**Hand-over after the visit to a facade cleaning contractor**

They wash windows on blocks of up to six storeys, mostly from lifts and ropes. They want a hose-fed window washing drone that hovers in front of the glass, flown by one pilot with a helper at the pump. We expect to sell 100 a year.

**What it must work with**
- Their ground pump gives 80 bar and 5.5 litres a minute.
- Their hose has G1/4 ends and is 9 mm outside. Filled, it weighs 73 g a metre. The drone lifts 20 m of it, 1.5 kg.

**What it must do**
- Stay up for 24 minutes on a charge, with something left for landing.
- Weigh no more than 10 kg at take-off, lifted hose included.
- Aim the spray from 5 degrees up to 25 degrees down in flight.
- Spray from ahead of the whole aircraft, so that nothing else reaches the glass first.
- If it drifts against flat glass, the propellers must not touch it.
- Land on its own feet with the washing gear fitted, even if that gear has lost its power.
- Stay in the air long enough to land if one battery fault occurs.
- Withstand spray and water jets: IP45.
- Pack into a case of 480 x 480 x 480 mm inside. Long, slender parts may travel beside it.

**Money and making**
- Works cost below 7,500 euros.
- We are a small aircraft workshop with two assemblers. There is money for a few small moulds, none for large ones. We can't make a bulky plastic part longer than 300 mm in house.

## Design

**What the water and the hose ask for**

I start with the jet. 5.5 l/min is 0.092 kg/s, and 80 bar drives it at about 126 m/s, so it pushes back with 0.092 x 126 = 11.6 N. I design for 12 N. An orifice of 1.0 mm passes that flow.

My mass budget is 8.4 kg, with 0.25 kg of hose, strainer and rubber sleeve in it. The last two weigh 0.13 kg and stay. With the full 1.5 kg of hose it is 8.4 - 0.12 + 1.5 = 9.78 kg, or 96 N. Each of four rotors then lifts 24 N. I allow 45 N a rotor for gusts and manoeuvres, about twice hover. Against the jet the aircraft leans roughly 7 degrees, or 8 with a short hose.

Six rotors might survive a motor failure. But six propellers of 381 mm sweep 0.68 m², against 0.89 m² for four of 533 mm. Ideal hover power rises with the square root of that ratio, by 14%, and flight time can't spare it. I take four, and accept that a lost rotor brings the aircraft down. So the ground below must be fenced off in flight, with the crew outside; how wide is to be worked out. The second rims and the joints that I ask for in the guards aren't in the model that follows; fence, guards and motors hold up its release.

The motors are built round bought 6009 stator and magnet kits, rated 0.8 N m and 1.5 N m at peak. I estimate 0.76 N m in hover with the full hose, and 0.76 x 10/9.78 = 0.78 N m at the 10 kg limit, which the changes to the guards may reach. But these are means. Over the 581 mm between front and rear rotors, the lance's 0.8 N m puts 0.7 N more on each front one: 0.78 x 25.2/24.5 = 0.80 N m. The jet pushes below the centre of mass and adds to that, so the front motors pass their rating. They need a stronger kit, to be chosen and tested for heat before release. In proportion, 45 N needs 0.76 x 45/24 = 1.4 N m.

Two 12-cell packs hold 2 x 335 = 670 Wh. A third would add 1.65 kg and take the aircraft to 11.4 kg, over the limit.

**Where the lance and hose go**

A lance on top of the nose would bring the hose up past the propellers. Under the belly, the hose hangs down from its inlet, below the rotor discs. So the lance tilts in a box under the hull, in the plane of symmetry, where the jet causes no yaw. A second servo for sideways aim would cost money and mass; the pilot yaws the aircraft instead.

When raised, the lance passes between the front propellers, so I set the front rotors 744 mm apart, which leaves 211 mm between their discs. The rear pair stands 606 mm apart. The motors hang under the arm tips, which leaves the tops free for antennas: satellite behind, radio in front.

The packs lie side by side behind a bulkhead. Their centre is 31 mm behind the rotors' centre, and the hose hangs 66 mm ahead of it: 3.3 x 31 = 102 kg mm against 1.5 x 66 = 99. The front rotors carry the lance's overhang.

**Water through a moving joint**

A hose led along the lance would hang its 15 N on it. At the middle joint, 335 mm out, that is 5 N m, more than the servo's 3.5 N m peak. So the hose ends at a fixed aluminium block, and water enters the lance through a hollow stainless trunnion between two O-rings. The hose's weight goes through the block and a folded belly plate into the hull.

Carbon tubes of 18 and 16 mm make the lance stiff and light. Water straight in the 16 x 1 tube would push on its glued ends with 8 MPa x 154 mm² = 1,230 N. A stainless liner of 6 x 0.5 mm cuts this to 157 N, at a hoop stress of about 44 MPa. Its ends are brazed and seat on O-rings.

The lance's weight makes about 0.8 N m. An extension spring balances it: with the lance level it is stretched 18 mm at 1.6 N/mm and pulls on a 35 mm lever, which gives 1.0 N m. Without power the lance therefore rises to level or a little above, if the seals and the servo's gears let it. The servo, rated 1.8 N m, holds at most about 0.6 N m of difference; the rest is for seal friction. Its horn drives the lance through a pin in a slot, so the two axes needn't line up exactly.

**Arms that fold and still hold**

The propellers span 744 + 533 = 1,277 mm, so the arms must fold. Arms that unplug would open electrical connectors in the wet; a hinge keeps the leads whole. 45 N at 302 mm bends the front hinge with 13.6 N m. A bare hinge would take that as a couple of about 1,500 N over its 9 mm tongue, on plastic bushes. So a threaded sleeve slides over the joint and carries the bending at about 9 MPa. It seats on a 15 degree cone, which takes out the play. The arm is a 22 x 1 mm carbon tube, stressed to about 35 MPa where it leaves its socket. Cross pins at both ends set the rotor's axis.

Guards of 4 mm carbon rod stand 314 mm from each rotor's axis, over 132 degrees of arc. A cord joins front and rear guards on each side.

**Shells without large moulds**

If a hull mould cost 20,000 euros, it would add 200 euros to each aircraft of a year's run, and there would be several such moulds. I sinter the shells in PA12 with 2 mm walls. The hull is longer than 300 mm, so it is made in two halves, lapped, glued and screwed. Ties across it join opposite arm sockets, and a box beam joins the leg sockets.

The mould money goes into the blades, one tool for each hand in glass-filled nylon, and the rubber skid pads. Blades have 0.8 mm edges and are needed 800 times a year. Highly loaded or threaded parts are turned or milled in aluminium, the motor shafts turned in hardened stainless steel; water parts are aluminium or stainless. Deck, belly plate and servo bracket are laser-cut sheet.

Foam gaskets, 3 mm squeezed to 2, seal the shells. The top tray is vented for its fan, so it has water-repellent mesh, floor drains and a raised rim round its cable hatch.

**Power and leads**

Each pack has its own diode and switch on the power board. Hover with full hose draws about 28 A from full packs and about 34 A from nearly empty ones, or 35 A at 10 kg, and each pack contact is rated 50 A, so either can carry it alone. Every arm has its own fuse. An AWG16 pair, signal wires and an antenna cable run through each hinge beside the pin, in a braid. The speed controllers sit in the arm tips on the aluminium motor bases, which take their heat.

**Building and servicing it**

The motors are built and tried on the bench and go into the arms. Then come hull, arms, boards, deck, nose, tray and cover, followed by legs, washing unit, propellers and guards. The packs slide in last, behind one hand latch. For service, the belly shells come off with two screws each and the lance unscrews by hand. To fold an arm, the crew takes off the guards on that side, swings the blades together and backs off the sleeve; rear arms go first.

**Check against the brief**

- Pump and hose: met, with a 1.0 mm nozzle and a G1/4 inlet. At full height, 20 m of hose with a 5 mm bore costs roughly 12 bar, so the flow stays a little under 5.5 litres a minute.
- 24 minutes: not shown yet, as the hover power is an estimate; it is to be measured at full load. With 20 m of hose hover takes about 1,485 W, so 24 minutes use 594 of 670 Wh and leave about three minutes for landing. Packs of 274 Wh would make the aircraft 9.1 kg and its hover 1,340 W, but 24 minutes would take 98% of their charge. So each pack has 0.3 kg more than those, and with its bay 20 mm more height, as a longer bay could take the 286 mm tray above it past 300 mm. At the 10 kg limit hover takes about 1,485 x (10/9.78)^1.5 = 1,535 W, so 24 minutes use 614 Wh and leave about two minutes.
- Take-off mass: open. The budget gives 9.78 kg as modelled, but guards, washing unit and hose are estimates in it; with the changes to guards and motors, to be weighed. That leaves 0.22 kg for the second rims, the joints in the rims and what the stronger motors add.
- Spray angle: met in still air. The lance swings from 30 degrees down to 15 up from the body. The body leans up to about 8 degrees nose down against the jet, so a rise of 10 degrees would leave only 2 of the 5 asked for; 15 leaves 15 - 8 = 7. Wind that leans the body past 10 degrees nose down or 5 nose up takes away part of the range; how strong a wind that is must be worked out. There the lance still has 3 mm of slot above it, and 3 mm of shell remain between the slot and the servo lead's hole.
- Spray ahead of the aircraft: met in steady hover; in a sudden push forward, to be tested. With the lance 30 degrees down from the body, the guards would lead once the body leans more than about 13 degrees. So the flight controller raises the lance as the body leans, to keep it within 25 degrees of level. The nozzle then stays at least 766 x cos 25° = 694 mm ahead of the lance's pivot. The guards reach at most 564 mm ahead of it at any lean, which leaves 130 mm, if the servo keeps up.
- Propellers off flat glass: missed when it brakes hard. The rims stand nearly 50 mm beyond the blade tips when level. But the blades turn 60 mm lower, so leaning 30 degrees away from the glass to brake leaves only about 10 mm for the rods to give. No line crosses the front, so a projecting rail or sill could still reach a blade there. The guards need a second rim at blade height, carried round the inner front clear of the lance; it adds mass, and its posts and joints are to be worked out.
- Landing: to be tested. The lance dips below the skids at work and must first rise to within 10 degrees of level. There the spring has about 0.4 N m more than the lance's weight, to turn the seals and a dead servo's gears. The hose also has to bend aside in the 90 mm or so of height below its fitting.
- One battery fault: provided for in wiring and contacts; flight on one pack is to be tested.
- IP45: to be tested, the vented tray above all.
- Case: partly missed. I estimate 420 x 424 x 450 mm folded, to be measured, and the lance travels beside it. But the guards are over 570 mm across, don't fold and aren't slender, so they need a bag of their own. To go in the case, the rims must part into arcs of 66 degrees at most, 2 x 314 x sin 33° = 342 mm across, and the spokes unplug; the packing is to be tried.
- Cost: not costed, so 7,500 euros isn't shown; parts and hours must be added up before release. Sintered shells, one aiming servo and bought motor kits, packs and cameras serve it.

design.py (build123d, millimetres) builds the pieces and their assembly, and ends with product, the parts list, where each made piece names the folder of its shop programs. Its other words: bodies: what moves as one, the first standing still; joins: how the copies of a body hold; joints: a tree, each at 0 in the pose drawn; stops: copies that meet at the end of a range; followers: pushed along until they touch; springs: their two ends; cables: drawn only; order: each copy with the way it comes from, and how far; show: about six seconds of the product at work; limbs: a latch, tab or flap that bends as part of its piece; yearly: how many are made in a year; spec: the ratings, loads, sizes and flows of such a product; drives: what moves each axis; tools: tool points with their payload; balances: it walks, flies, swims or balances; harnesses: wires and cables with their ends, holds and runs, cut to length. Part 1 of 4:

FILE: design.py
"""Hose-fed window washing quadcopter in hover. +y is forward, along the lance."""
from functools import cache
from math import atan, cos, hypot, pi, radians, sin, tan

from build123d import *


HOVER = 480  # skids above the floor; heights below are counted from the skids
WALL = 2  # sintered nylon shells
PRINT_PLAY = 0.3
GLUE_PLAY = 0.2
LEAD_IN = 0.5
BOSS_D, PILOT_D, PILOT_DEPTH = 7, 2.3, 10.5  # bosses for ST2.9 screws
CLEAR = {2.5: 2.9, 3: 3.4, 4: 4.5}  # ISO 273 clearance holes
G14_D, G14_PITCH, G14_LENGTH = 13.157, 1.337, 10  # ISO 228 G1/4
G18_D, G18_PITCH, G18_LENGTH, G18_CORE = 9.728, 0.907, 8, 8.8  # ISO 228 G1/8
KEY_D = 3  # ISO 2338 cross pins that clock the arms and legs

# Shell rows: height, half width, rear y, front y, rear corner cut (x, y), front corner cut (x, y)
BELLY_Z, DECK_Z, DECK_T = 205, 294, 1.5
DECK_BREAK = 0.3  # on both faces of the deck: hands meet its rim, and leads its hatch
GASKET_T, GASKET_GAP, RIM_W, RIM_T = 3, 2, 5, 1.5  # closed-cell foam, squeezed by a third
BAY_Z, TRAY_Z, COVER_Z, TOP_Z = DECK_Z + DECK_T, 406, 432, 446
BOW_Y, NOSE_Y, BULKHEAD_Y, TAIL_Y, SPLIT_Y, LAP = 166, 168, 46, -118, 40, 13
TRAY_HALF = 54
HULL = [(BELLY_Z, 42, -128, 142, (10, 16), (10, 16)), (220, 50, -135, 156, (15, 24), (15, 24)),
        (242, 52, -141, BOW_Y, (17, 27), (17, 27)), (276, 54, -150, BOW_Y, (20, 32), (20, 32)),
        (DECK_Z - GASKET_GAP, 54, -146, BOW_Y, (20, 32), (20, 32))]
NOSE = [(BAY_Z, 54, BULKHEAD_Y, BOW_Y, (6, 6), (20, 32)), (312, 60, BULKHEAD_Y, NOSE_Y, (6, 6), (15, 21)),
        (394, 60, BULKHEAD_Y, NOSE_Y, (6, 6), (15, 21)), (TRAY_Z - GASKET_GAP, TRAY_HALF, BULKHEAD_Y, NOSE_Y, (6, 6), (10, 14))]
TRAY = [(z, TRAY_HALF, TAIL_Y, NOSE_Y, (10, 14), (10, 14)) for z in (TRAY_Z, COVER_Z - GASKET_GAP)]
COVER = [(COVER_Z, *TRAY[1][1:]), (435, *TRAY[1][1:]), (TOP_Z, 43, -106, 154, (7, 10), (7, 10))]
BOX_HALF = 56
BOX = [(88, 42, 30, 126, (7, 7), (7, 7)), (108, BOX_HALF, 8, 140, (9, 9), (9, 9)),
       (170, BOX_HALF, 10, 137, (12, 16), (9, 9)), (203, BOX_HALF, 10, 136, (22, 30), (9, 9))]
CORNER_R, BOX_BLEND = 6, 5.5
PANEL_LINE = (1, 0.5)  # width, depth
TAIL_PANEL, SENSOR_PANEL, TOP_PANEL, NECK_PANEL = (36, 28, 4), (77, 48, 8), (60, 90, 8), (34, 14, 3)  # width, length, corner
TIE, TIE_Z = (20, 5), 15.7  # ties above and below each pair of arm sockets
LEG_BEAM_Y, LEG_BEAM_W, LEG_BEAM_T, LEG_BEAM_TOP = 8, 28, 3, 227  # box beam between the leg sockets
LAP_Y, LAP_X, LAP_Z = SPLIT_Y + 7, 14, (231, 283)  # screws through the hull's lap
DECK_SCREWS = [(s * 45, y) for y in (-95, -40, 15) for s in (1, -1)]
NOSE_SCREWS = [(s * x, y) for x, y in ((45, 62), (45, 112)) for s in (1, -1)] + [(0, 155)]
HATCH_Y, HATCH = 76, (72, 42)  # cable way through the deck
SPINE_Y = (-95, -45, 5)
TRAY_SCREWS = [(s * 45, y) for y in (78, 132) for s in (1, -1)]
COVER_SCREWS = [(s * 45, y) for y in (-96, 8, 145) for s in (1, -1)]
TRAY_HATCH_Y, TRAY_HATCH, COAMING = 110, (64, 36), 4
VENT_MESH, VENT_Z, DRAIN_Y = (50, 18, 0.3), 418.5, (-90, 138)

# Batteries and latch
PACK_IN, PACK_OUT, PACK_REAR, PACK_TOP = 7, 60, -122, TRAY_Z - 0.5
SPINE_HALF, SPINE_REAR = PACK_IN - PRINT_PLAY, PACK_REAR - 2 * PRINT_PLAY
LATCH_Z = (BAY_Z + PACK_TOP) / 2
RAIL_Z, RAIL = (LATCH_Z - 29, LATCH_Z + 29), ((0, 3), (3, 5))  # dovetail: stand-off, half height
RAIL_END, RAIL_NOSE, RAIL_TAPER = SPINE_REAR + 8, 18, 2.5  # each rail's nose is this long, and this much lower on each side
CONTACT_X, CONTACT_SCREW = 33, 16
LATCH_L, LATCH_T, LATCH_TURN, LATCH_LUG, LATCH_LUG_H = 56, 7, 90, 45, 2.5
SPRING_GAP, SPRING_SQUEEZE = 1, 0.4  # spring washers of latch and blades: fitted height, and what the free height adds
LATCH_BUSH_L = LATCH_T + SPRING_GAP
# The catch is a leaf of the spine; its wedge stands in the shut latch's way until a thumb presses it in
CATCH_TIP, CATCH_L, CATCH_T, CATCH_ROOM = LATCH_Z + SPINE_HALF + PRINT_PLAY, 33, 2.5, 3.6
CATCH_WEDGE, CATCH_SLIT, CATCH_PRESS = (2.5, 20), 0.8, 5.5  # height and length; degrees

# Electronics
BOARD_T, PACK_VOLTS = 1.6, 52.8
MOTOR_KV, RATED_TORQUE, PEAK_TORQUE = 130, 0.8, 1.5
MOTOR_AMPS, PHASE_AMPS = 9, round(RATED_TORQUE * MOTOR_KV * pi / 30, 1)  # supply (from spent packs) and phase current at rated torque
LINK_NETS = ["+12V", "+12V", "GND", "GND", "PWM4", "PWM3", "PWM2", "PWM1", "TELEMETRY", "TILT", "VSENSE", "HOLD"]
RADIO_NETS = ["+12V_RADIO", "GND", "RADIO_TX", "RADIO_RX", "VIDEO_P", "VIDEO_N"]
VISION_NETS = ["+12V_VISION", "GND", "VISION_TX", "VISION_RX", "VIDEO_P", "VIDEO_N"]
BEACON_NETS, BUTTON_NETS = ["+12V_BEACON", "GND"], ["KEY", "ON"]
GAUGE_NETS = [[f"PACK{k}_SCL", f"PACK{k}_SDA"] for k in (1, 2)]  # SMBus
SERVO_NETS = ["+24V_PORT", "GND", "PULSE"]
ROUND_PINS = {1: "brown", 3: "blue", 4: "black"}  # three-pole M8 and M5 connectors, IEC 61076-2-104 and -105
POWER_BOARD, POWER_Y, POWER_Z = (66, 180), 20, 230
POWER_HOLES = [(s * 28, y) for y in (-62, 8, 64) for s in (1, -1)]
FLIGHT_BOARD, FLIGHT_Y, FLIGHT_Z = (72, 44), 124, BAY_Z + 13
FLOAT_H, FLOAT_NECK = 5, 4  # the flight board floats on four silicone balls
FLIGHT_HOLES = [(s * 31, t * 17) for s in (1, -1) for t in (1, -1)]
RADIO, RADIO_Y, RADIO_Z = (60, 56, 9), -4, 256
RADIO_HOLES = [(s * 39, t * 30) for s in (1, -1) for t in (1, -1)]
VISION, VISION_Y, VISION_Z = (60, 50, 8), 45, TRAY_Z + 9
VISION_HOLES = [(s * 34, t * 21) for s in (1, -1) for t in (1, -1)]
SINK, SINK_BASE, FIN_T, FINS, PAD_T = (40, 40, 14), 3, 1.4, 8, 0.5
FAN, FAN_T, FAN_X = 25, 7, -42
BAR, BAR_EYE, BAR_EYE_D, BAR_SCREW, BAR_WINDOW = (72, 14, 12), 28, 11, 15, (16, 7)
BAR_Z, SIDE_BAR_Y, UP_BAR_Y, DOWN_BAR_Y = 421, -50, 136, -108
PILOT_Z, PILOT_EYE_D, PILOT_DEEP = 370, 15, 18
LOW_BEACON_Y, TOP_BEACON_Y, BUTTON_Y, PANEL_HOLE_D, PANEL_DEEP = -84, -25, -75, 12, 9
BUTTON_DEEP, BUTTON_SOCKET_Z = 18, -13.5
PORT_X, PORT_Z, PORT_D = -16, 279, 8  # M8 accessory socket

# Arms: rotor place, sweep from x, rotor to hinge pin, cant of the pin, pod socket length
FRONT = dict(at=(372, 284, 272), sweep=23, reach=302, cant=-10, socket=92)
REAR = dict(at=(303, -297, 283), sweep=-31, reach=259, cant=18, socket=60)
DIHEDRAL = 3
FOLD = 106
TUBE_D, TUBE_WALL, TUBE_SEAT = 22, 1, 34
HINGE_D, PIN_D, PIN_L, PIN_Y = 29, 5, 20, 7.5
EAR_R, EAR_ROOM, TONGUE_T, FORK_GAP = 5.5, 7.7, 9, 10.1
WIRE_WAY_D, WIRE_WAY_Y = 9.5, -5.2
BUSH_D, BUSH_L, BUSH_FLANGE = 7, 4, (10, 0.5)
LOCK_D, LOCK_PITCH, LOCK_FROM, LOCK_TO = 28, 1.5, 18, 27  # M28 x 1.5
SLEEVE_D, SLEEVE_FROM, SLEEVE_TO, SLEEVE_TRAVEL, SLEEVE_PLAY = 35, -21.2, LOCK_TO, 39, 0.06
CONE_X, CONE_ANGLE = -17.5, 15  # the sleeve seats on this cone of the root, which takes out the play
COLLAR_X, SOCKET_D, TUBE_X = 15, 25.5, 14
FLANGE_D, FLANGE_X, FLANGE_T = 35, -25, 3
SPIGOT_D, SPIGOT_X, ROOT_SCREW_X, ROOT_SEAT = 26, -50, -33, 16.5
PIN_PRESS = 0.02
ARM_SOCKET_END = -68  # the hull's socket runs on through the skin all round
ARM_SOCKET_LEAD = 2  # ISO 3601-2 lead-in for the spigot's O-ring, under the root's flange
ARM_KEY_L, ARM_KEY_IN = 25, 24  # a cross pin stands this far from each end of a tube
PLUNGER_D, PLUNGER_L, NOTCH_DEPTH = 8, 14, 1  # a sprung plunger seats on the flat of the tongue's notch when the arm is folded
NOTCH_W, NOTCH_CORNER, NOTCH_SHOULDER = 9.2, 1.3, 2  # the plunger rides out over the rounded shoulder
DETENT_WIRE, DETENT_COILS, DETENT_FREE, DETENT_FITTED = 1.6, 7, 24.5, 19  # 36 N/mm
# O-ring grooves: root, middle, width
SPIGOT_GROOVE, ROOT_GROOVE, KNUCKLE_GROOVE = (23, -43, 2.6), (26.7, -16, 2), (26.7, 11.5, 2)

# Motor pod; z runs along the rotor shaft from the arm's centre line
POD_D, POD_LOW, POD_BAND, POD_TOP = 52, -21, -13, 24
POD_BORE, POD_RIM = POD_D - 2 * WALL, POD_TOP - GASKET_GAP
POD_WAY_X, POD_WAY_Z = -23.2, 2  # grommet seat
SNAP_Z, SNAP_W, BARB, CAP_BORE = 10, 9, 0.8, POD_BORE - 3.6
LAMP_Z, LAMP_D = -4, 7
ESC_D, ESC_Z, SPACER_D, SPACER_L = 46, -7, 5, 5
ESC_HOLES = [(19.5 * cos(radians(a)), 19.5 * sin(radians(a))) for a in (90, 210, 330)]
PHASE_Y, PHASE_NOTCH, GROMMET_BORE = -17, 6, 5.8  # the phase leads come up through the motor base and the board's notch
BRIDGE_Y, GAP_PAD, GAP_PAD_Y = 7, (35, 5.5), 8.6  # the row of transistors under the board, and their pad
DOME_TOP, PATCH_Z, PATCH_T = 72, 52, 8
MAST_X, MAST_TOP, WHIP_D, WHIP_FROM = 14, 92, 6, 24

# 6009 outrunner, inside
MOTOR_D, STATOR_D, STATOR_BORE, STATOR_TOP, STACK, SLOTS, POLES, AIR_GAP = 67, 60, 22, -27, 9, 24, 28, 0.3
COIL_END, RING_BORE, RING_LOW, RING_TOP = 2.5, 64.6, -41, -25
BASE_TOP, BASE_LOW, BASE_PAD, BASE_D = -11, -38, -22.5, POD_BORE - 0.2  # the base is the pod's floor and the controller's heat sink
BASE_GROOVE = (45.7, -14, 2)  # root, start, width
POCKET_W, POCKET_ARC, POCKET_TOP = 9.7, (24, 44), -15.5  # three pockets under the base: start and span in degrees
MOTOR_SCREW_Z, MOTOR_SCREW_TURNS, SHOULDER = -17, (0, 120, 240), (4, 3)  # shoulder screws seat on the base, and clamp no nylon
SHAFT_D, BEARING_D, BEARING_W, RACE_D, SHIM_T = 6, 15, 5, 8.9, 0.5  # 696
BELL_FACE, BELL_PILOT_D, BELL_PILOT_Z = -46, 10, -49
VENT_R, VENT_D, VENTS = 21.5, 11, 8

# Propeller 533 x 254
PROP_D, PROP_PITCH, PIVOT_R = 533, 254, 21
ROOT_R, ROOT_T, WASHER_T, PIVOT_D = 12, 4.5, 0.5, 7
HUB_W, HUB_T, PLATE_T, HUB_SCREW_R, RIB_W = 26, 5, 2.5, 9, 17.6
HUB_LOW = BELL_FACE - HUB_T
PLATE_TOP = HUB_LOW - ROOT_T - 2 * WASHER_T - SPRING_GAP
BLADE_Z, BLADE_FOLD, BLADE_TIP = HUB_LOW - WASHER_T - ROOT_T / 2, 90, PROP_D / 2 - PIVOT_R
# Blade rows: span, leading edge, trailing edge, thickness, edge land, share of the full pitch angle
BLADE = [(14, ROOT_R, -ROOT_R, ROOT_T, ROOT_T, 0), (26, 12.5, -14, 4.4, 3, 0.15), (42, 15, -22, 4.4, 1.4, 0.5),
         (64, 18, -30, 4.3, 0.9, 0.85), (90, 19, -32, 4, 0.8, 1), (125, 17.5, -29, 3.6, 0.8, 1),
         (160, 15, -24, 3.1, 0.8, 1), (195, 12, -19, 2.5, 0.8, 1), (222, 9, -15, 2, 0.8, 1),
         (237, 4, -13, 1.6, 0.8, 1), (BLADE_TIP, -3, -12, 1.2, 0.8, 1)]

# Guards, in the pod's frame
GUARD_R, GUARD_Z, ROD_D, ROD_SOCKET_D, ROD_SEAT = 314, 6, 4, 8, 18
SPOKES = {"middle": ((12, 29), 23), "end": ((-18, 28), 66)}  # root in the hub, angle at the rim
SPOKE_SHORT = 4  # a spoke ends this far from the rim's centre line
BAND_LOW, BAND_TOP, BAND_T, GUARD_SCREW = 2, POD_RIM, 2.5, (33, 13)
SLIT, LUG_HALF, LINE_EYE = 2, 6, (0, 10)

# Legs; z runs up the strut from the skid
SKID_X, SKID_Z, SKID_D, SKID_L, TOE, SPLAY = 181, 11, 16, 290, 3.5, 33
STRUT_D, STRUT_FROM, STRUT_TO, LEG_SEAT, LEG_SOCKET_END = 18, 10, 246, 216, 260
LEG_KEY_L, LEG_KEY_Z, STRUT_NOTCH = 40, 241, 7.5  # each end of a strut is notched: for the socket's pin and the tee's rib
LEG_COLLAR_D, LEG_COLLAR_T, LEG_EAR, LEG_EAR_R, LEG_LUG_X, LEG_SLIT = 26, 8, 17, 4.5, 16, 3
FOOT_D, FOOT_SEAT, FOOT_END, TEE_D = 27, 16, 5, 21

# Payload bracket under the nose
BRACKET_Z, BRACKET_T, BRACKET_SCREW_X = 251, 5, 13
BRACKET_ROOT, BRACKET_TIP, BRACKET_KNOT = (22, BOW_Y + 2.5, BRACKET_Z), (44, 240, 236), (0, 208, 243)
EYE_T, DAMPER_NECK = 5, 7

# Washing unit; the lance's frame has y along the lance and x along its tilt axis
TILT_Y, TILT_Z, LANCE_DIP, TILT_RANGE = 60, 150, 25, [-5, 40]  # from 30 degrees down to 15 up
MOUNT_TOP, MOUNT_T, MOUNT_Y, FLAP_Y, FLAP_H, BEND_R = 201, 3, (16, 128), (42, 116), 17, 3
MOUNT_LOW, MOUNT_HALF, MOUNT_NARROW = MOUNT_TOP - MOUNT_T, BOX_HALF - WALL, 28
MOUNT_SCREWS = [(s * 16, y) for y in (23, 121) for s in (1, -1)]
MOUNT_WINDOW = (0, 72, 30, 70)
KNOB_Y, BOX_SCREW_Y, BOX_SCREW_Z, LEAD_Z = 48, 106, 190, 190
CRADLE, CRADLE_REAR, CRADLE_FRONT, LANCE_SEAT, LEVER_SCREW = 26, -13, 55, 25, 8.5
LEVER_HOLES = [(s * LEVER_SCREW, t * LEVER_SCREW) for s in (1, -1) for t in (1, -1)]
LEVER_T, LEVER_HOLE_D, LEVER_EYE, LEVER_EYE_D = 4, 17, (50, 26), 4  # tilt lever
LEVER_X = -CRADLE / 2 - LEVER_T
SPLINE_D, SPLINE_END, SPLINE_TEETH = 5.9, -20, 25  # 25T servo spline
HORN_R, HORN_T, HORN_FACE, DRIVE_SLOT = 24, 3, LEVER_X - 0.5, (9, 5.7)  # the horn's pin runs in a slot, so the two axes needn't agree
# The balance spring lifts the lance to level when the servo is dead
POST_AT, POST_NECK, BALANCE_D, BALANCE_WIRE, BALANCE_FREE, BALANCE_RATE = (LEVER_X + LEVER_T / 2, 32, 191), 3.5, 10, 1.4, 62, 1.6
TRUNNION_D, SEAL_X, SEAL_ROOT_D, WATER_D, CRADLE_WAY_D = 12, 6.5, 9.6, 4, 5
UNDERCUT_W, UNDERCUT_ANGLE = 9, 14  # the swivel bore is undercut at the water way, so the outer O-ring passes clear of its edge
STUD_PITCH, STUD_L, STUD_NECK, NOZZLE_NECK = 1, 14, 10.4, 8.2  # M12 x 1
GLAND_W, GLAND = 2, 2.4  # an O-ring of 1.5 lies in each stud's neck, in a counterbore this much wider
GLAND_LEAD, GLAND_ANGLE = 0.9, 20  # ISO 3601-2 lead-in: its mouth is wider than the fitted ring, and tumbling rounds its edges
INLET_X, INLET, INLET_LOW, INLET_SCREW = 32, (30, 20), 122, 7.5
INLET_SCREWS = [(INLET_X + s * INLET_SCREW, TILT_Y) for s in (1, -1)]
INLET_FACE = INLET_X - INLET[0] / 2
SERVO, SERVO_FACE, SERVO_Y, CHEEK_X = (29, 40, 20), -24, 10, -28  # standard 40 x 20 servo case
SERVO_HOLES = [(SERVO_Y + s * 24, t * 5) for s in (1, -1) for t in (1, -1)]  # 48 x 10
CHEEK_W, CHEEK_LOW, CHEEK_FOOT = 62, 134, 17
CHEEK_WINDOW, CHEEK_WINDOW_Z = (40, 18), 176
CHEEK_SCREWS = [(CHEEK_X - 12, TILT_Y + SERVO_Y + s * 22) for s in (1, -1)]
LANCE_D, TIP_TUBE_D, JOINT_Y, OVERLAP, LANCE_END = 18, 16, 335, 60, 700  # the tip tube slides back to bare the liner's hexagon
LINER_D, LINER_BORE, BRAZE_L, BRAZE_PLAY = 6, 5, 7, 0.1
PLUG_STUD_L, PLUG_COLLAR, PLUG_SPIGOT = 10, 3, 18  # the lance screws into the cradle by hand
ROOT_TUBE_L = JOINT_Y - LANCE_SEAT - PLUG_COLLAR
UNION_HEX, UNION_L = 12, 9
HOLDER_PLUG, HOLDER_L, HOLDER_FLATS = 20, 54, (12, 24, 36)  # across, from, to
NOZZLE_L, NOZZLE_HEX, NOZZLE_HEX_L, NOZZLE_NOSE_D, ORIFICE_D, FAN_SLOT = 12, 14, 5, 10.5, 1, (2.4, 2.5)
LINER_FROM, LINER_TO = LANCE_SEAT + PLUG_COLLAR - BRAZE_L, LANCE_END - HOLDER_PLUG - UNION_L + BRAZE_L
CLAMP_D, CLAMP_L, CLAMP_SCREW = 23, 14, (8, -13)
HOSE_D, HOSE_BORE, FITTING_L = 9, 5, 28
STRAINER_AT, STRAINER_LEAN, STRAINER_D, STRAINER_L, BOOT_D, BOOT_L = (93, TILT_Y, -268), 10, 22, 120, 28, 100  # the sleeve leaves both hexagons bare
BOOT_BORE = STRAINER_D - 1  # the rubber sleeve grips by its stretch
HOSE_KNEE, HOSE_FOOT = (38, TILT_Y, -45), (152, TILT_Y, -HOVER - 10)

ON = (Align.CENTER, Align.CENTER, Align.MIN)
UNDER = (Align.CENTER, Align.CENTER, Align.MAX)
CUT = Mode.SUBTRACT
X, Y, Z = Vector(1, 0, 0), Vector(0, 1, 0), Vector(0, 0, 1)
SIDES = (1, -1)


# ---------------------------------------------------------------- frames

def facing(point, z_dir, x_dir=None):
    """A place whose z axis points along z_dir."""
    return Plane(point, x_dir=x_dir, z_dir=z_dir).location


def pod_frame(arm, side):
    x, y, z = arm["at"]
    return Pos(side * x, y, z) * Rot(0, 0, 90 - side * (90 - arm["sweep"])) * Rot(0, -DIHEDRAL, 0)


def hinge_frame(arm, side):
    """x runs out along the arm, z along the pin; the arm folds toward +y."""
    turned_over = (arm is FRONT) == (side > 0)
    return pod_frame(arm, side) * Pos(-arm["reach"], 0, 0) * Rot(180 - arm["cant"] if turned_over else arm["cant"], 0, 0)


def hull_half_width(z):
    low, high = next((a, b) for a, b in zip(HULL, HULL[1:]) if a[0] <= z <= b[0])
    return low[1] + (high[1] - low[1]) * (z - low[0]) / (high[0] - low[0])


def spoke_line(kind, side=1):
    (x, y), angle = SPOKES[kind]
    return Vector(x, side * y, GUARD_Z), Vector(GUARD_R, 0, GUARD_Z).rotate(Axis.Z, side * angle)


AIR = Pos(0, 0, HOVER)
ARMS = [(arm, side) for arm in (FRONT, REAR) for side in SIDES]
PODS = [pod_frame(*arm) for arm in ARMS]
HINGES = [hinge_frame(*arm) for arm in ARMS]
HANDS = (1, -1, -1, 1)  # 1 turns anticlockwise, seen from above
PIVOTS = [pod * Rot(0, 0, a) * Pos(PIVOT_R, 0, 0) for pod in PODS for a in (0, 180)]
LEGS = [Pos(s * SKID_X, 0, SKID_Z) * Rot(0, 0, 90 - s * (90 + TOE)) * Rot(0, -SPLAY, 0) for s in SIDES]
LEG_KEYS = [leg * facing((0, -s * LEG_KEY_L / 2, LEG_KEY_Z), Y * s) for leg, s in zip(LEGS, SIDES)]
ALONG_X, ALONG_Y, FLIP = Rot(0, 90, 0), Rot(-90, 0, 0), Rot(180, 0, 0)
TILT = Pos(0, TILT_Y, TILT_Z)
LANCE = TILT * Rot(-LANCE_DIP, 0, 0)
LEVER = LANCE * facing((LEVER_X, 0, 0), X, Y)
HORN = LANCE * facing((0, 0, 0), X, Y)
BALANCE_PULL = (LEVER * Pos(*LEVER_EYE, LEVER_T / 2)).position - Vector(POST_AT)
LATCH = facing((0, SPINE_REAR, LATCH_Z), -Y, X)
STRAINER = Pos(STRAINER_AT) * Rot(0, -STRAINER_LEAN, 0)
BARS = [facing((0, NOSE_Y - WALL, BAR_Z), Y, X), facing((0, TAIL_Y + WALL, BAR_Z), -Y, X),
        *[facing((s * (TRAY_HALF - WALL), SIDE_BAR_Y, BAR_Z), X * s, Y) for s in SIDES],
        facing((0, UP_BAR_Y, TOP_Z - WALL), Z, X), facing((0, DOWN_BAR_Y, BELLY_Z + WALL), -Z, X)]
PILOT = facing((0, NOSE_Y - WALL, PILOT_Z), Y, X)
BEACONS = [Pos(0, TOP_BEACON_Y, TOP_Z), Pos(0, LOW_BEACON_Y, BELLY_Z) * FLIP]
BUTTON = Pos(0, BUTTON_Y, TOP_Z)
PORT = facing((PORT_X, BOW_Y, PORT_Z), Y, X)
CONTACTS = [facing((s * CONTACT_X, BULKHEAD_Y, LATCH_Z), -Y, X * s) for s in SIDES]  # the left one is turned over, as its pack is
LAP_SCREWS = ([facing((s * (hull_half_width(z) - 0.4), LAP_Y, z), X * s) for z in LAP_Z for s in SIDES]
              + [facing((s * LAP_X, LAP_Y, BELLY_Z + 0.4), -Z) for s in SIDES])
BRACKET_SCREWS = [facing((s * BRACKET_SCREW_X, BOW_Y, BRACKET_Z), Y) for s in SIDES]
MOTOR_SCREWS = [Rot(0, 0, a) * Pos(BASE_D / 2, 0, MOTOR_SCREW_Z) * ALONG_X for a in MOTOR_SCREW_TURNS]  # in the pod's frame
CLAMPS = [LANCE * Pos(0, y, 0) for y in (JOINT_Y, LANCE_END)]


# ---------------------------------------------------------------- features

def rod(start, end, d, mode=Mode.ADD):
    """A round bar, or a bore, between two points."""
    run = Vector(end) - Vector(start)
    with Locations(facing(start, run)):
        Cylinder(d / 2, run.length, align=ON, mode=mode)


def disc(d, z0, z1, mode=Mode.ADD, at=(0, 0)):
    rod((*at, z0), (*at, z1), d, mode)


def turned(profile, axis=Axis.Z, mode=Mode.ADD):
    """Revolves (diameter, station) points about z or x."""
    with BuildSketch(Plane.XZ, mode=Mode.PRIVATE) as half:
        Polygon(*[(d / 2, s) if axis == Axis.Z else (s, d / 2) for d, s in profile], align=None)
    revolve(half.sketch.faces(), axis, mode=mode)


def hexagon(across, z0, z1, mode=Mode.ADD, plane=Plane.XY):
    with BuildSketch(plane.offset(z0), mode=Mode.PRIVATE) as flats:
        RegularPolygon(across / 2, 6, major_radius=False)
    extrude(flats.sketch, z1 - z0, mode=mode)


def plan(row, inset=0, lift=0):
    """A shell's outline at one row: an oblong with cut and rounded corners."""
    z, half, rear, front, (rx, ry), (fx, fy) = row
    w, y0, y1, less = half - inset, rear + inset, front - inset, 0.5 * inset
    right = [(w - rx + less, y0), (w, y0 + ry - less), (w, y1 - fy + less), (w - fx + less, y1)]
    with BuildSketch(Plane.XY.offset(z + lift), mode=Mode.PRIVATE) as outline:
        Polygon(*right, *[(-x, y) for x, y in reversed(right)], align=None)
        fillet(outline.vertices(), max(CORNER_R - inset, 1))
    return outline.sketch.face()


def skin(rows, inset=0, floor=0, roof=0):
    """The solid through a shell's rows; inset, floor and roof give the room inside it."""
    lifts = [floor] + [0] * (len(rows) - 2) + [-roof]
    return Solid.make_loft([plan(row, inset, lift).outer_wire() for row, lift in zip(rows, lifts)], ruled=True)


def seam(row, outer, inner):
    """The band between two insets of a shell's row."""
    return Face(plan(row, outer).outer_wire(), [plan(row, inner).outer_wire()])


def seal_groove(root_d, middle, width):
    x0, x1 = middle - width / 2, middle + width / 2
    turned([(root_d, x0), (root_d + 4, x0), (root_d + 4, x1), (root_d, x1)], Axis.X, CUT)


def screw_bosses(points, z0, z1, depth=PILOT_DEPTH):
    with Locations(*points):
        disc(BOSS_D, z0, z1)
        disc(PILOT_D, z1 - depth, z1, CUT)


def panel_line(place, outline):
    """A shallow seam round a panel of a shell; the place's z points out of the shell."""
    with BuildSketch(place, mode=Mode.PRIVATE) as line:
        RectangleRounded(*outline)
        offset(amount=-PANEL_LINE[0], mode=CUT)
    extrude(line.sketch, PANEL_LINE[1], both=True, mode=CUT)


def camera_ports(place):
    """Hooded lens holes, the ranger's window and two screw holes for one stereo bar."""
    with Locations(place):
        for s in SIDES:
            with Locations((s * BAR_EYE, 0, WALL - 0.5)):
                Cone(8.5, 7.2, 2, align=ON)
            disc(BAR_EYE_D + PRINT_PLAY, -1, 6, CUT, (s * BAR_EYE, 0))
            disc(CLEAR[2.5], -1, 6, CUT, (s * BAR_SCREW, 0))
        Box(BAR_WINDOW[0] + PRINT_PLAY, BAR_WINDOW[1] + PRINT_PLAY, 6, mode=CUT)


# ---------------------------------------------------------------- fuselage

def hull_braces():  # they take the arms' and legs' moments across the body
    with BuildPart() as p:
        for hinge in HINGES[::2]:
            root = (hinge * Pos((SPIGOT_X + ARM_SOCKET_END) / 2, 0, 0)).position
            with Locations(*[(0, root.Y, root.Z + s * TIE_Z) for s in SIDES]):
                Box(200, *TIE)
        with Locations((0, LEG_BEAM_Y, BELLY_Z)):
            Box(200, LEG_BEAM_W, LEG_BEAM_TOP - BELLY_Z, align=ON)
            Box(200, LEG_BEAM_W - 2 * LEG_BEAM_T, LEG_BEAM_TOP - BELLY_Z - LEG_BEAM_T, align=ON, mode=CUT)
            rod((0, -LEG_BEAM_W, 10), (0, LEG_BEAM_W, 10), 10, CUT)  # lets the powder out
        add(skin(HULL, WALL / 2, WALL / 2), mode=Mode.INTERSECT)
    return p.part


@cache
def hull():
    """The whole lower body with its arm and leg sockets, before it is parted."""
    with BuildPart() as p:
        add(skin(HULL))
        add(skin(HULL, WALL, WALL, 3), mode=CUT)
        extrude(plan(HULL[-1], RIM_W), -4, mode=CUT)
        for x, y in DECK_SCREWS + NOSE_SCREWS:
            with Locations((x * 1.1, y if x else y + 5, DECK_Z - GASKET_GAP - 0.5)):
                Box(7 if x else 2, 2 if x else 10, 11, align=UNDER)
        screw_bosses(DECK_SCREWS + NOSE_SCREWS, DECK_Z - 14, DECK_Z, 12)
        screw_bosses([(x, POWER_Y + y) for x, y in POWER_HOLES], BELLY_Z + 1, POWER_Z)
        screw_bosses([(x, RADIO_Y + y) for x, y in RADIO_HOLES], BELLY_Z + 1.5, RADIO_Z)
        add(hull_braces())
        for point in MOUNT_SCREWS:
            disc(11, MOUNT_TOP, BELLY_Z + 7, at=point)
            disc(5, MOUNT_TOP, MOUNT_TOP + 8, CUT, point)
        with Locations(*HINGES):
            rod((ARM_SOCKET_END, 0, 0), (FLANGE_X, 0, 0), FLANGE_D)
            rod((ARM_SOCKET_END, 0, 0), (FLANGE_X + 12, 0, 0), SPIGOT_D + GLUE_PLAY, CUT)
            with Locations(facing((FLANGE_X, 0, 0), -X)):
                throat = (SPIGOT_D + GLUE_PLAY) / 2
                Cone(throat + ARM_SOCKET_LEAD * tan(radians(GLAND_ANGLE)), throat, ARM_SOCKET_LEAD, align=ON, mode=CUT)
            for s in SIDES:
                rod((ROOT_SCREW_X, 0, 0), (ROOT_SCREW_X, 0, s * 20), CLEAR[4], CUT)
                rod((ROOT_SCREW_X, 0, s * ROOT_SEAT), (ROOT_SCREW_X, 0, s * 20), 8.5, CUT)
        for leg in LEGS:
            with BuildSketch(Plane(leg).offset(LEG_SEAT)):
                Ellipse(LEG_COLLAR_D / 2, LEG_EAR + LEG_EAR_R + 0.5)
            extrude(amount=LEG_SOCKET_END - LEG_SEAT)
        with Locations(*LEGS):
            disc(STRUT_D + GLUE_PLAY, LEG_SEAT, STRUT_TO, CUT)
            for s in SIDES:
                disc(PILOT_D, LEG_SEAT, LEG_SEAT + PILOT_DEPTH, CUT, (0, s * LEG_EAR))
        with Locations(*LEG_KEYS):
            disc(KEY_D + 0.1, 0, LEG_KEY_L + 3, CUT)
    return p.part


def make_rear_hull():
    # The hull is parted to fit the sintering chamber
    with BuildPart() as tongue:
        add(skin(HULL, WALL + 0.2, WALL + 0.2, 3.5))
        with Locations((0, SPLIT_Y + LAP / 2 - 2, BELLY_Z)):
            Box(200, LAP + 4, 100, align=ON, mode=Mode.INTERSECT)
    with BuildPart() as band:
        add(skin(HULL, WALL / 2, WALL / 2, 3.5))
        with Locations((0, SPLIT_Y - 3, BELLY_Z)):
            Box(200, 5, 100, align=ON, mode=Mode.INTERSECT)
        add(tongue.part)
        add(skin(HULL, 2 * WALL + 0.2, 2 * WALL + 0.2), mode=CUT)
    with BuildPart() as p:
        add(hull())
        split(bisect_by=Plane.XZ.offset(-SPLIT_Y), keep=Keep.TOP)
        add(band.part)
        with Locations(*LAP_SCREWS):
            disc(BOSS_D, -11, -2.6)
            disc(PILOT_D, -PILOT_DEPTH - 1, 0, CUT)
        camera_ports(BARS[5])
        panel_line(facing((0, (DOWN_BAR_Y + LOW_BEACON_Y) / 2, BELLY_Z), -Z, X), SENSOR_PANEL)
        low, high = [Vector(0, rear, z) for z, _, rear, *_ in HULL[2:4]]
        panel_line(facing((low + high) / 2, X.cross(high - low), X), TAIL_PANEL)
        disc(PANEL_HOLE_D + GLUE_PLAY, BELLY_Z - 1, BELLY_Z + 3, CUT, (0, LOW_BEACON_Y))
    return p.part


def make_front_hull():
    with BuildPart() as p:
        add(hull())
        split(bisect_by=Plane.XZ.offset(-SPLIT_Y), keep=Keep.BOTTOM)
        with Locations(*LAP_SCREWS):
            disc(CLEAR[3], -4, 1, CUT)
            disc(6.5, 0, 2, CUT)
        with Locations(*BRACKET_SCREWS):
            disc(BOSS_D, -10.5, -1)
            disc(PILOT_D, -9, 0, CUT)
        with Locations(PORT):
            disc(PORT_D + GLUE_PLAY, -3, 1, CUT)
    return p.part


def gasket(row):
    with BuildPart() as p:
        extrude(seam((0, *row[1:]), 0.5, RIM_W - 0.5), GASKET_T, dir=Z)
    return p.part


def make_deck_gasket():
    return gasket(HULL[-1])


def make_nose_gasket():
    return gasket(NOSE[0])


def make_tray_gasket():
    return gasket(NOSE[-1])


def make_cover_gasket():
    return gasket(TRAY[-1])


def deck_flat():
    with BuildSketch(mode=Mode.PRIVATE) as flat:
        add(plan((0, *HULL[-1][1:])))
        with Locations((0, HATCH_Y)):
            RectangleRounded(HATCH[0] + 2, HATCH[1] + 2, 7, mode=CUT)
        with Locations(*DECK_SCREWS, *NOSE_SCREWS, *[(0, y) for y in SPINE_Y]):
            Circle(CLEAR[3] / 2, mode=CUT)
    return flat.sketch


def make_deck():
    with BuildPart() as p:
        extrude(deck_flat(), DECK_T)
        chamfer(p.edges().filter_by(Plane.XY).filter_by(lambda edge: not edge.is_closed), DECK_BREAK)
    return p.part


def make_nose_housing():
    with BuildPart() as p:
        add(skin(NOSE))
        add(skin(NOSE, WALL, WALL, RIM_T), mode=CUT)
        extrude(plan(NOSE[-1], RIM_W), -WALL, mode=CUT)
        extrude(Pos(0, 0, WALL / 2) * seam(NOSE[0], 0.1, RIM_W + WALL), 1.5 * WALL, dir=Z)
        extrude(seam(NOSE[0], -4, RIM_W), GASKET_GAP, dir=Z, mode=CUT)  # the gasket's rebate
        for point in NOSE_SCREWS:
            disc(BOSS_D, BAY_Z + 1, BAY_Z + 2 * WALL, at=point)
        with BuildSketch(Plane.XY.offset(BAY_Z)):
            with Locations((0, HATCH_Y)):
                RectangleRounded(*HATCH, 6)
            with Locations(*NOSE_SCREWS):
                Circle(CLEAR[3] / 2)
        extrude(amount=2 * WALL, mode=CUT)
        with Locations(*[(x, FLIGHT_Y + y, BAY_Z + WALL) for x, y in FLIGHT_HOLES]):  # stools for the board's dampers
            high = FLIGHT_Z - FLOAT_H - BAY_Z - WALL
            Box(11, 9, high, align=ON)
            Box(7, 9, high - BOARD_T, align=ON, mode=CUT)
            disc(FLOAT_NECK, 0, high, CUT)
        for x, y in TRAY_SCREWS:
            with BuildSketch(Plane.XZ.offset(-y)):
                web = [(x, TRAY_Z - 12), (x * 1.31, TRAY_Z - 12), (x * 1.18, TRAY_Z - 2.5), (x, TRAY_Z - 2.5)]
                Polygon(*web[::1 if x > 0 else -1], align=None)
            extrude(amount=WALL, both=True)
        screw_bosses(TRAY_SCREWS, TRAY_Z - 12, TRAY_Z)
        with Locations(*CONTACTS):
            Box(22 + PRINT_PLAY, 12 + PRINT_PLAY, 10, mode=CUT)
            screw_bosses([(s * CONTACT_SCREW, 0) for s in SIDES], -10, 0, 9)
        with Locations(PILOT):
            with Locations((0, 0, WALL - 0.5)):
                Cone(11.5, 9.5, 4, align=ON)
            disc(PILOT_EYE_D + PRINT_PLAY, -1, 8, CUT)
            for s in SIDES:
                disc(CLEAR[2.5], -1, 4, CUT, (s * BAR_SCREW, 0))
    return p.part


def dovetail(side, z, y, play=0, taper=0):
    """The section of one battery rail."""
    edge = [(side * (SPINE_HALF + out + (play if out else 0)), half + play - taper) for out, half in RAIL]
    corners = [(x, z - h) for x, h in edge] + [(x, z + h) for x, h in reversed(edge)]
    with BuildSketch(Plane.XZ.offset(-y), mode=Mode.PRIVATE) as rail:
        Polygon(*corners[::side], align=None)
    return rail.sketch.face()


def make_battery_spine():
    length = BULKHEAD_Y - SPINE_REAR
    with BuildPart() as p:
        with Locations((0, SPINE_REAR + length / 2, BAY_Z)):
            Box(2 * SPINE_HALF, length, TRAY_Z - BAY_Z, align=ON)
        for s in SIDES:
            for z in RAIL_Z:
                loft([dovetail(s, z, BULKHEAD_Y), dovetail(s, z, RAIL_END + RAIL_NOSE), dovetail(s, z, RAIL_END, taper=RAIL_TAPER)], ruled=True)
        with BuildSketch(Plane.YZ), Locations((SPINE_REAR, CATCH_TIP - CATCH_SLIT)):  # frees the catch
            Rectangle(CATCH_T + CATCH_ROOM / 2, CATCH_SLIT, align=(Align.MIN, Align.MIN))
            with Locations((CATCH_T, 0)):
                RectangleRounded(CATCH_ROOM, CATCH_L + CATCH_SLIT, 1, align=(Align.MIN, Align.MIN))
        extrude(amount=SPINE_HALF, both=True, mode=CUT)
        with BuildSketch(Plane.YZ), Locations((SPINE_REAR, CATCH_TIP)):
            Polygon((0, 0), (0, CATCH_WEDGE[1]), (-CATCH_WEDGE[0], 2), (-CATCH_WEDGE[0], 0), align=None)
        extrude(amount=SPINE_HALF, both=True)
        for a, b in zip(SPINE_Y, (*SPINE_Y[1:], BULKHEAD_Y)):
            with BuildSketch(Plane.YZ), Locations(((a + b) / 2, LATCH_Z)):
                RectangleRounded(b - a - 6, 42, 6)
            extrude(amount=20, both=True, mode=CUT)
            with Locations((0, (a + b) / 2, LATCH_Z)):
                Box(2 * (SPINE_HALF - WALL), b - a - 10, 120, mode=CUT)
        for y in SPINE_Y:
            disc(PILOT_D, BAY_Z, BAY_Z + PILOT_DEPTH, CUT, (0, y))
            disc(PILOT_D, TRAY_Z - PILOT_DEPTH, TRAY_Z, CUT, (0, y))
        with Locations(LATCH):
            for turn in (0, 180):  # the latch's stops
                Cylinder(6.6, LATCH_LUG_H, LATCH_LUG, rotation=(0, 0, turn), align=None)
            disc(7, 0, LATCH_LUG_H, CUT)
            disc(5, -8.5, 0, CUT)
    return p.part


def make_latch():
    with BuildPart() as p:
        with BuildSketch():
            SlotOverall(LATCH_L, 2 * SPINE_HALF)
        extrude(amount=LATCH_T)
        chamfer(p.edges().group_by(Axis.Z)[0], LEAD_IN)
        with BuildSketch(Plane.XY.offset(LATCH_T)), GridLocations(34, 0, 2, 1):
            SlotOverall(19, 5)
        extrude(amount=5)
        fillet(p.edges().group_by(Axis.Z)[-1], 1.5)
        for turn in (0, 180):
            Cylinder(7.2, LATCH_LUG_H + PRINT_PLAY, LATCH_LUG + LATCH_TURN, rotation=(0, 0, turn - LATCH_TURN), align=None, mode=CUT)
        disc(6 + GLUE_PLAY, 0, LATCH_T, CUT)
    return p.part


LATCH_BUSH = [(5.4, 0), (6, 0.3), (6, LATCH_BUSH_L), (12, LATCH_BUSH_L), (12, LATCH_BUSH_L + 1.5)]


def bored(outside, d):
    """Closes an outer profile with a plain bore."""
    return [*outside, (d, outside[-1][1]), (d, outside[0][1])]


def make_latch_bush():
    with BuildPart() as p:
        turned(bored(LATCH_BUSH, 4.2))
    return p.part


def make_sensor_tray():
    with BuildPart() as p:
        add(skin(TRAY))
        add(skin(TRAY, WALL, WALL, RIM_T), mode=CUT)
        extrude(plan(TRAY[-1], RIM_W), -WALL, mode=CUT)
        with BuildSketch(Plane.XY.offset(TRAY_Z + WALL)), Locations((0, TRAY_HATCH_Y)):
            RectangleRounded(TRAY_HATCH[0] + 3, TRAY_HATCH[1] + 3, 7.5)  # a coaming keeps what the vents let in out of the nose
        extrude(amount=COAMING)
        for x, y in COVER_SCREWS:
            with Locations((x * 1.11, y, TRAY_Z)):
                Box(6, 3, COVER_Z - TRAY_Z - GASKET_GAP - 0.5, align=ON)
        screw_bosses(COVER_SCREWS, TRAY_Z, COVER_Z)
        screw_bosses([(x, VISION_Y + y) for x, y in VISION_HOLES], TRAY_Z, VISION_Z, 8)
        with Locations((FAN_X, VISION_Y, TRAY_Z + WALL)):  # the fan's pocket
            Box(FAN_T + 3.2, FAN + 3.2, 3, align=ON)
            Box(FAN_T + GLUE_PLAY, FAN + GLUE_PLAY, 3, align=ON, mode=CUT)
        with BuildSketch(Plane.XY.offset(TRAY_Z)):
            with Locations((0, TRAY_HATCH_Y)):
                RectangleRounded(*TRAY_HATCH, 6)
            with Locations(*TRAY_SCREWS, *[(0, y) for y in SPINE_Y]):
                Circle(CLEAR[3] / 2)
        extrude(amount=WALL + COAMING, mode=CUT)
        for s in SIDES:  # air comes in on the left and leaves on the right; slits at the corners drain the floor
            with BuildSketch(Plane.YZ.offset(s * TRAY_HALF)):
                with Locations((VISION_Y, VENT_Z)), GridLocations(5, 0, 9, 1):
                    SlotOverall(14, 3, rotation=90)
                with Locations(*[(y, TRAY_Z + WALL) for y in DRAIN_Y]):
                    Rectangle(5, 0.9, align=(Align.CENTER, Align.MIN))
            extrude(amount=WALL + 0.5, both=True, mode=CUT)
        for bar in BARS[:4]:
            camera_ports(bar)
    return p.part


def make_top_cover():
    with BuildPart() as p:
        add(skin(COVER))
        add(skin(COVER, WALL + 0.4, RIM_T, WALL), mode=CUT)
        extrude(plan(COVER[0], RIM_W + WALL), WALL, mode=CUT)
        for point in COVER_SCREWS:
            disc(9, COVER_Z, COVER_Z + 4, at=point)
            with Locations((*point, COVER_Z + 4)):
                add(Solid.make_cylinder(4.5, 12) & Pos(-point[0], -point[1], -COVER_Z - 4) * skin(COVER, 1, 0, 1))
            disc(6.2, COVER_Z + WALL, TOP_Z, CUT, point)
            disc(CLEAR[3], COVER_Z, TOP_Z, CUT, point)
        for y in (-50, 90):  # tongues that locate it in the tray
            with Locations((0, y, COVER_Z + 0.5)), GridLocations(2 * (TRAY_HALF - RIM_W - 1), 0, 2, 1):
                Box(1.4, 40, 4, align=UNDER)
        camera_ports(BARS[4])
        panel_line(Pos(0, (TOP_BEACON_Y + BUTTON_Y) / 2, TOP_Z), TOP_PANEL)
        for y in (TOP_BEACON_Y, BUTTON_Y):
            disc(PANEL_HOLE_D + GLUE_PLAY, TOP_Z - 3, TOP_Z, CUT, (0, y))
    return p.part


def make_payload_bracket():
    with BuildPart() as p:
        with BuildSketch(Plane.XZ.offset(-BOW_Y)), Locations((0, BRACKET_Z)):
            RectangleRounded(58, 15, 4)
        extrude(amount=-BRACKET_T)
        disc(10, BRACKET_KNOT[2] - 4, BRACKET_KNOT[2] + 4, at=BRACKET_KNOT[:2])
        for s in SIDES:
            root, tip = [Vector(s * x, y, z) for x, y, z in (BRACKET_ROOT, BRACKET_TIP)]
            for start, wide in ((root, 8), (Vector(BRACKET_KNOT), 6)):
                along = Plane(facing(start, tip - start, (tip - start).cross(Z)))
                for station, high in ((0, wide), ((tip - start).length - 4, 4.5)):
                    with BuildSketch(along.offset(station)):
                        Rectangle(wide, high)
                loft(ruled=True)
            with Locations(tip):
                disc(16, -EYE_T / 2, EYE_T / 2)
                disc(12, EYE_T / 2, EYE_T, CUT)
                disc(DAMPER_NECK, -EYE_T, EYE_T, CUT)
        with Locations(*BRACKET_SCREWS):
            disc(CLEAR[3], 0, BRACKET_T, CUT)
    return p.part


def sink_section():
    width, _, height = SINK
    pitch = (width - FIN_T) / (FINS - 1)
    comb = []
    for k in range(FINS):
        u = width / 2 - k * pitch
        comb += [(u, SINK_BASE), (u, height), (u - FIN_T, height), (u - FIN_T, SINK_BASE)]
    return [(-width / 2, 0), (width / 2, 0), *comb[1:-1]]


def make_heat_sink():
    with BuildPart() as p:
        with BuildSketch(Plane.YZ):
            Polygon(*sink_section(), align=None)
        extrude(amount=SINK[1] / 2, both=True)
    return p.part


def oblong_board(size, holes, hole_d):
    with BuildPart() as p:
        with BuildSketch():
            RectangleRounded(*size, 3)
            with Locations(*holes):
                Circle(hole_d / 2, mode=CUT)
        extrude(amount=BOARD_T)
    return p.part


def make_power_board():
    return oblong_board(POWER_BOARD, POWER_HOLES, 3.2)


def make_flight_board():
    return oblong_board(FLIGHT_BOARD, FLIGHT_HOLES, FLOAT_NECK)


def make_speed_controller():
    with BuildPart() as p:
        with BuildSketch():
            Circle(ESC_D / 2)
            with Locations(*ESC_HOLES):
                Circle(1.35, mode=CUT)
            SlotCenterPoint((0, -ESC_D / 2), (0, PHASE_Y), PHASE_NOTCH, mode=CUT)
        extrude(amount=BOARD_T)
    return p.part


# ---------------------------------------------------------------- arms

def cone_d(x):
    return HINGE_D + 2 * (CONE_X - x) * tan(radians(CONE_ANGLE))


ROOT_PROFILE = [(SPIGOT_D - 1, SPIGOT_X), (SPIGOT_D, SPIGOT_X + LEAD_IN), (SPIGOT_D, FLANGE_X), (FLANGE_D, FLANGE_X),
                (FLANGE_D, FLANGE_X + FLANGE_T), (cone_d(FLANGE_X + FLANGE_T), FLANGE_X + FLANGE_T), (HINGE_D, CONE_X), (HINGE_D, EAR_R + LEAD_IN)]
PLUNGER_X, DETENT_BORE, DETENT_EYE = -EAR_R - PLUNGER_L, PLUNGER_D + 0.2, PLUNGER_D - 2 * DETENT_WIRE
PLUNGER = [(PLUNGER_D - 2 * LEAD_IN, 0), (PLUNGER_D, LEAD_IN), (PLUNGER_D, PLUNGER_L - LEAD_IN), (PLUNGER_D - 2 * LEAD_IN, PLUNGER_L)]
DETENT_FLOOR = PLUNGER_X - DETENT_FITTED

NOTCH, NOTCH_FLOOR = Pos(0, PIN_Y) * Rot(0, 0, 180 - FOLD), EAR_R - NOTCH_DEPTH  # the notch faces the plunger when the arm is folded
KNUCKLE_END = TUBE_X + TUBE_SEAT
KNUCKLE_PROFILE = [(HINGE_D, -EAR_R - LEAD_IN), (HINGE_D, COLLAR_X - 0.3), (HINGE_D - 0.6, COLLAR_X), (SOCKET_D, COLLAR_X),
                   (SOCKET_D, LOCK_FROM), (LOCK_D, LOCK_FROM), (LOCK_D, LOCK_TO - 1.2), (SOCKET_D, LOCK_TO),
                   (SOCKET_D, KNUCKLE_END - LEAD_IN), (SOCKET_D - 1, KNUCKLE_END)]
KNUCKLE_BORE = [(TUBE_D + GLUE_PLAY + 0.6, KNUCKLE_END), (TUBE_D + GLUE_PLAY, KNUCKLE_END - 0.3), (TUBE_D + GLUE_PLAY, TUBE_X)]
GRIP_FROM = 6  # the knurled band starts here
SLEEVE_PROFILE = [(SLEEVE_D - 2, SLEEVE_FROM), (SLEEVE_D - 1.5, SLEEVE_FROM + LEAD_IN), (SLEEVE_D - 1.5, GRIP_FROM - 1.5), (SLEEVE_D, GRIP_FROM),
                  (SLEEVE_D, SLEEVE_TO - 2), (SLEEVE_D - 4, SLEEVE_TO)]
SLEEVE_BORE = [(LOCK_D, SLEEVE_TO), (LOCK_D, LOCK_FROM), (HINGE_D + SLEEVE_PLAY, LOCK_FROM),
               (HINGE_D + SLEEVE_PLAY, CONE_X - SLEEVE_PLAY / 2 / tan(radians(CONE_ANGLE))), (cone_d(SLEEVE_FROM), SLEEVE_FROM)]


def hinge_waste(way, ear):
    """What is milled off one half of the rule joint: all past its shoulder and its folding bevel, with or without an ear."""
    far = HINGE_D
    corners = [(0, -far), (far, -far), (far, PIN_Y + 9), (-9 * tan(radians(FOLD / 2)), PIN_Y + 9), (0, PIN_Y)]
    with BuildSketch(mode=Mode.PRIVATE) as waste:
        Polygon(*[(way * x, y) for x, y in corners][::way], align=None)
        with Locations((0, PIN_Y)):
            Circle(EAR_R if ear else EAR_ROOM, mode=CUT if ear else Mode.ADD)
        if ear:
            fillet([v for v in waste.vertices() if hypot(v.X, v.Y - PIN_Y) < EAR_ROOM], 2.5)
    return waste.sketch


def make_arm_root():
    with BuildPart() as p:
        turned(bored(ROOT_PROFILE, 0), Axis.X)
        extrude(hinge_waste(1, True), HINGE_D, both=True, mode=CUT)
        Box(2 * EAR_ROOM, 2 * HINGE_D, FORK_GAP, mode=CUT)
        seal_groove(*SPIGOT_GROOVE)
        seal_groove(*ROOT_GROOVE)
        disc(PIN_D - PIN_PRESS, -HINGE_D, HINGE_D, CUT, (0, PIN_Y))
        rod((SPIGOT_X, WIRE_WAY_Y, 0), (0, WIRE_WAY_Y, 0), WIRE_WAY_D, CUT)
        disc(4, -SPIGOT_D, SPIGOT_D, CUT, (ROOT_SCREW_X, 0))
        drilled((0, PIN_Y, 0), -X, DETENT_BORE, -DETENT_FLOOR)
    return p.part


def make_knuckle():
    with BuildPart() as p:
        turned([(0, KNUCKLE_PROFILE[0][1]), *KNUCKLE_PROFILE, *KNUCKLE_BORE, (0, TUBE_X)], Axis.X)
        extrude(hinge_waste(-1, True), HINGE_D, both=True, mode=CUT)
        for s in SIDES:
            extrude(Pos(0, 0, s * TONGUE_T / 2) * hinge_waste(-1, False), HINGE_D, dir=Z * s, mode=CUT)
        with BuildSketch(), Locations(NOTCH * Pos(NOTCH_FLOOR + EAR_R / 2, 0)):
            RectangleRounded(EAR_R, NOTCH_W, NOTCH_CORNER)
        extrude(amount=TONGUE_T, both=True, mode=CUT)
        shoulder = (NOTCH * Pos(NOTCH_FLOOR, NOTCH_W / 2)).position
        fillet(p.edges().filter_by(Axis.Z).sort_by_distance(shoulder)[0], NOTCH_SHOULDER)
        seal_groove(*KNUCKLE_GROOVE)
        disc(BUSH_D, -HINGE_D, HINGE_D, CUT, (0, PIN_Y))
        rod((-EAR_R, WIRE_WAY_Y, 0), (TUBE_X + 1, WIRE_WAY_Y, 0), WIRE_WAY_D, CUT)
        disc(KEY_D + 0.1, -HINGE_D, HINGE_D, CUT, (TUBE_X + ARM_KEY_IN, 0))
    return p.part


def make_detent_spring():
    return ring(DETENT_EYE, PLUNGER_D, DETENT_FITTED)


def make_detent_plunger():
    with BuildPart() as p:
        turned(bored(PLUNGER, 0))
    return p.part


HINGE_BUSH = [(BUSH_D - 0.5, -BUSH_L), (BUSH_D + 0.04, -BUSH_L + 0.3), (BUSH_D + 0.04, 0), (BUSH_FLANGE[0], 0), BUSH_FLANGE]


def make_hinge_bush():
    with BuildPart() as p:
        turned(bored(HINGE_BUSH, PIN_D + 0.1))
    return p.part


def make_lock_sleeve():
    with BuildPart() as p:
        turned(SLEEVE_PROFILE + SLEEVE_BORE, Axis.X)
    return p.part


def motor_pod(arm):
    mouth, seat = -arm["socket"], TUBE_SEAT - arm["socket"]
    # Neck rows: station, width, height
    neck = [(mouth, 27, 27), (mouth + 8, 31, 29), (-14, 32, 30)] if arm is FRONT else [(mouth, 25.5, 25.5), (-34, 26, 26), (-14, 30, 29)]
    with BuildPart() as p:
        for x, wide, high in neck:
            with BuildSketch(Plane.YZ.offset(x)):
                RectangleRounded(wide, high, 12)
        loft(ruled=True)
        if arm is FRONT:
            with BuildSketch(Plane.XY.offset(neck[-1][2] / 2 + 1)), Locations((seat, 0)):
                RectangleRounded(*NECK_PANEL)
            extrude(amount=-3)
        band = BASE_D + 2 * SHOULDER[1]
        turned(bored([(band, POD_LOW), (band, POD_BAND), (POD_D, POD_BAND + 2), (POD_D, POD_RIM)], 0))
        turned(bored([(POD_BORE + 1, POD_LOW), (POD_BORE, POD_LOW + 1.2), (POD_BORE, POD_RIM - 1), (POD_BORE + 0.6, POD_RIM)], 0), mode=CUT)
        bore = TUBE_D + PRINT_PLAY
        turned(bored([(bore + 1, mouth), (bore, mouth + 1), (bore, seat), (19, seat), (19, 0.5 - POD_D / 2)], 0), Axis.X, CUT)
        rod((-POD_D / 2 + 0.6, 0, POD_WAY_Z), (POD_WAY_X, 0, POD_WAY_Z), 14)
        rod((-POD_D / 2, 0, POD_WAY_Z), (POD_WAY_X, 0, POD_WAY_Z), WIRE_WAY_D, CUT)
        rod((seat - ARM_KEY_IN, -20, 0), (seat - ARM_KEY_IN, 20, 0), KEY_D + 0.1, CUT)
        with Locations(*MOTOR_SCREWS):
            disc(SHOULDER[0] + 0.1, -1, SHOULDER[1] + 1, CUT)
        rod((20, 0, LAMP_Z), (POD_D, 0, LAMP_Z), LAMP_D + GLUE_PLAY, CUT)
        with BuildSketch(Plane.XY.offset(SNAP_Z)):  # blind crescents: a twist of the cap cams its barbs out
            SlotOverall(POD_BORE + WALL, POD_D / 2, rotation=90)
        extrude(amount=-4, mode=CUT)
    return p.part


def make_front_pod():
    return motor_pod(FRONT)


def make_rear_pod():
    return motor_pod(REAR)


@cache
def cap_spigot():
    """The ring that centres a cap in its pod, with two snap tongues."""
    d, inner = POD_BORE - PRINT_PLAY, CAP_BORE
    with BuildPart() as p:
        turned(bored([(d - 0.6, SNAP_Z - 3), (POD_BORE + 2 * BARB, SNAP_Z - 0.6), (POD_BORE + 2 * BARB, SNAP_Z - 0.05),
                      (d, SNAP_Z - 0.05), (d, POD_RIM - 1.5)], inner))
        with BuildSketch():
            SlotOverall(POD_BORE + 2 * BARB - 0.1, POD_D / 2, rotation=90)
            Rectangle(SNAP_W, POD_D, mode=Mode.INTERSECT)
        extrude(amount=POD_TOP, mode=Mode.INTERSECT)
        turned(bored([(d, POD_RIM - 1.5), (d, POD_TOP)], inner))
    return p.part


def make_cap_gasket():
    return ring(POD_BORE - PRINT_PLAY, POD_D - PRINT_PLAY, GASKET_T)


def make_radio_cap():
    roof = POD_TOP + 6
    with BuildPart() as p:
        turned(bored([(POD_D, POD_TOP), (POD_D - 1, roof)], 0))
        fillet(p.edges().sort_by(Axis.Z)[-1], 4)
        with Locations((MAST_X, 0, roof - 2)):
            Cone(8.5, 5.5, MAST_TOP - roof + 2, align=ON)
        fillet(p.edges().sort_by(Axis.Z)[-1], 3)
        turned(bored([(CAP_BORE, POD_TOP), (POD_BORE - 5, roof - WALL)], 0), mode=CUT)
        disc(WHIP_D + PRINT_PLAY, POD_TOP, MAST_TOP - 3, CUT, (MAST_X, 0))
        add(cap_spigot())
    return p.part


def make_satellite_cap():
    with BuildPart() as p:
        turned(bored([(POD_D, POD_TOP), (POD_D, POD_TOP + 3), (POD_D - 3, POD_TOP + 5), (POD_D - 3, POD_TOP + 8),
                      (POD_D, POD_TOP + 10), (POD_D - 8, DOME_TOP)], 0))
        fillet(p.edges().sort_by(Axis.Z)[-1], 6)
        shelf = PATCH_Z + PATCH_T
        turned(bored([(CAP_BORE, POD_TOP), (CAP_BORE, PATCH_Z - 8), (42, PATCH_Z), (42, shelf), (37, shelf),
                      (37, DOME_TOP - 4), (33, DOME_TOP - WALL)], 0), mode=CUT)
        add(cap_spigot())
    return p.part


LAMP_PROFILE = [(LAMP_D - 0.6, -2.5), (LAMP_D, -2.2), (LAMP_D, 0), (10, 0), (10, 0.8), (8, 1.8)]


def make_lamp_lens():
    with BuildPart() as p:
        turned(bored(LAMP_PROFILE, 0))
    return p.part
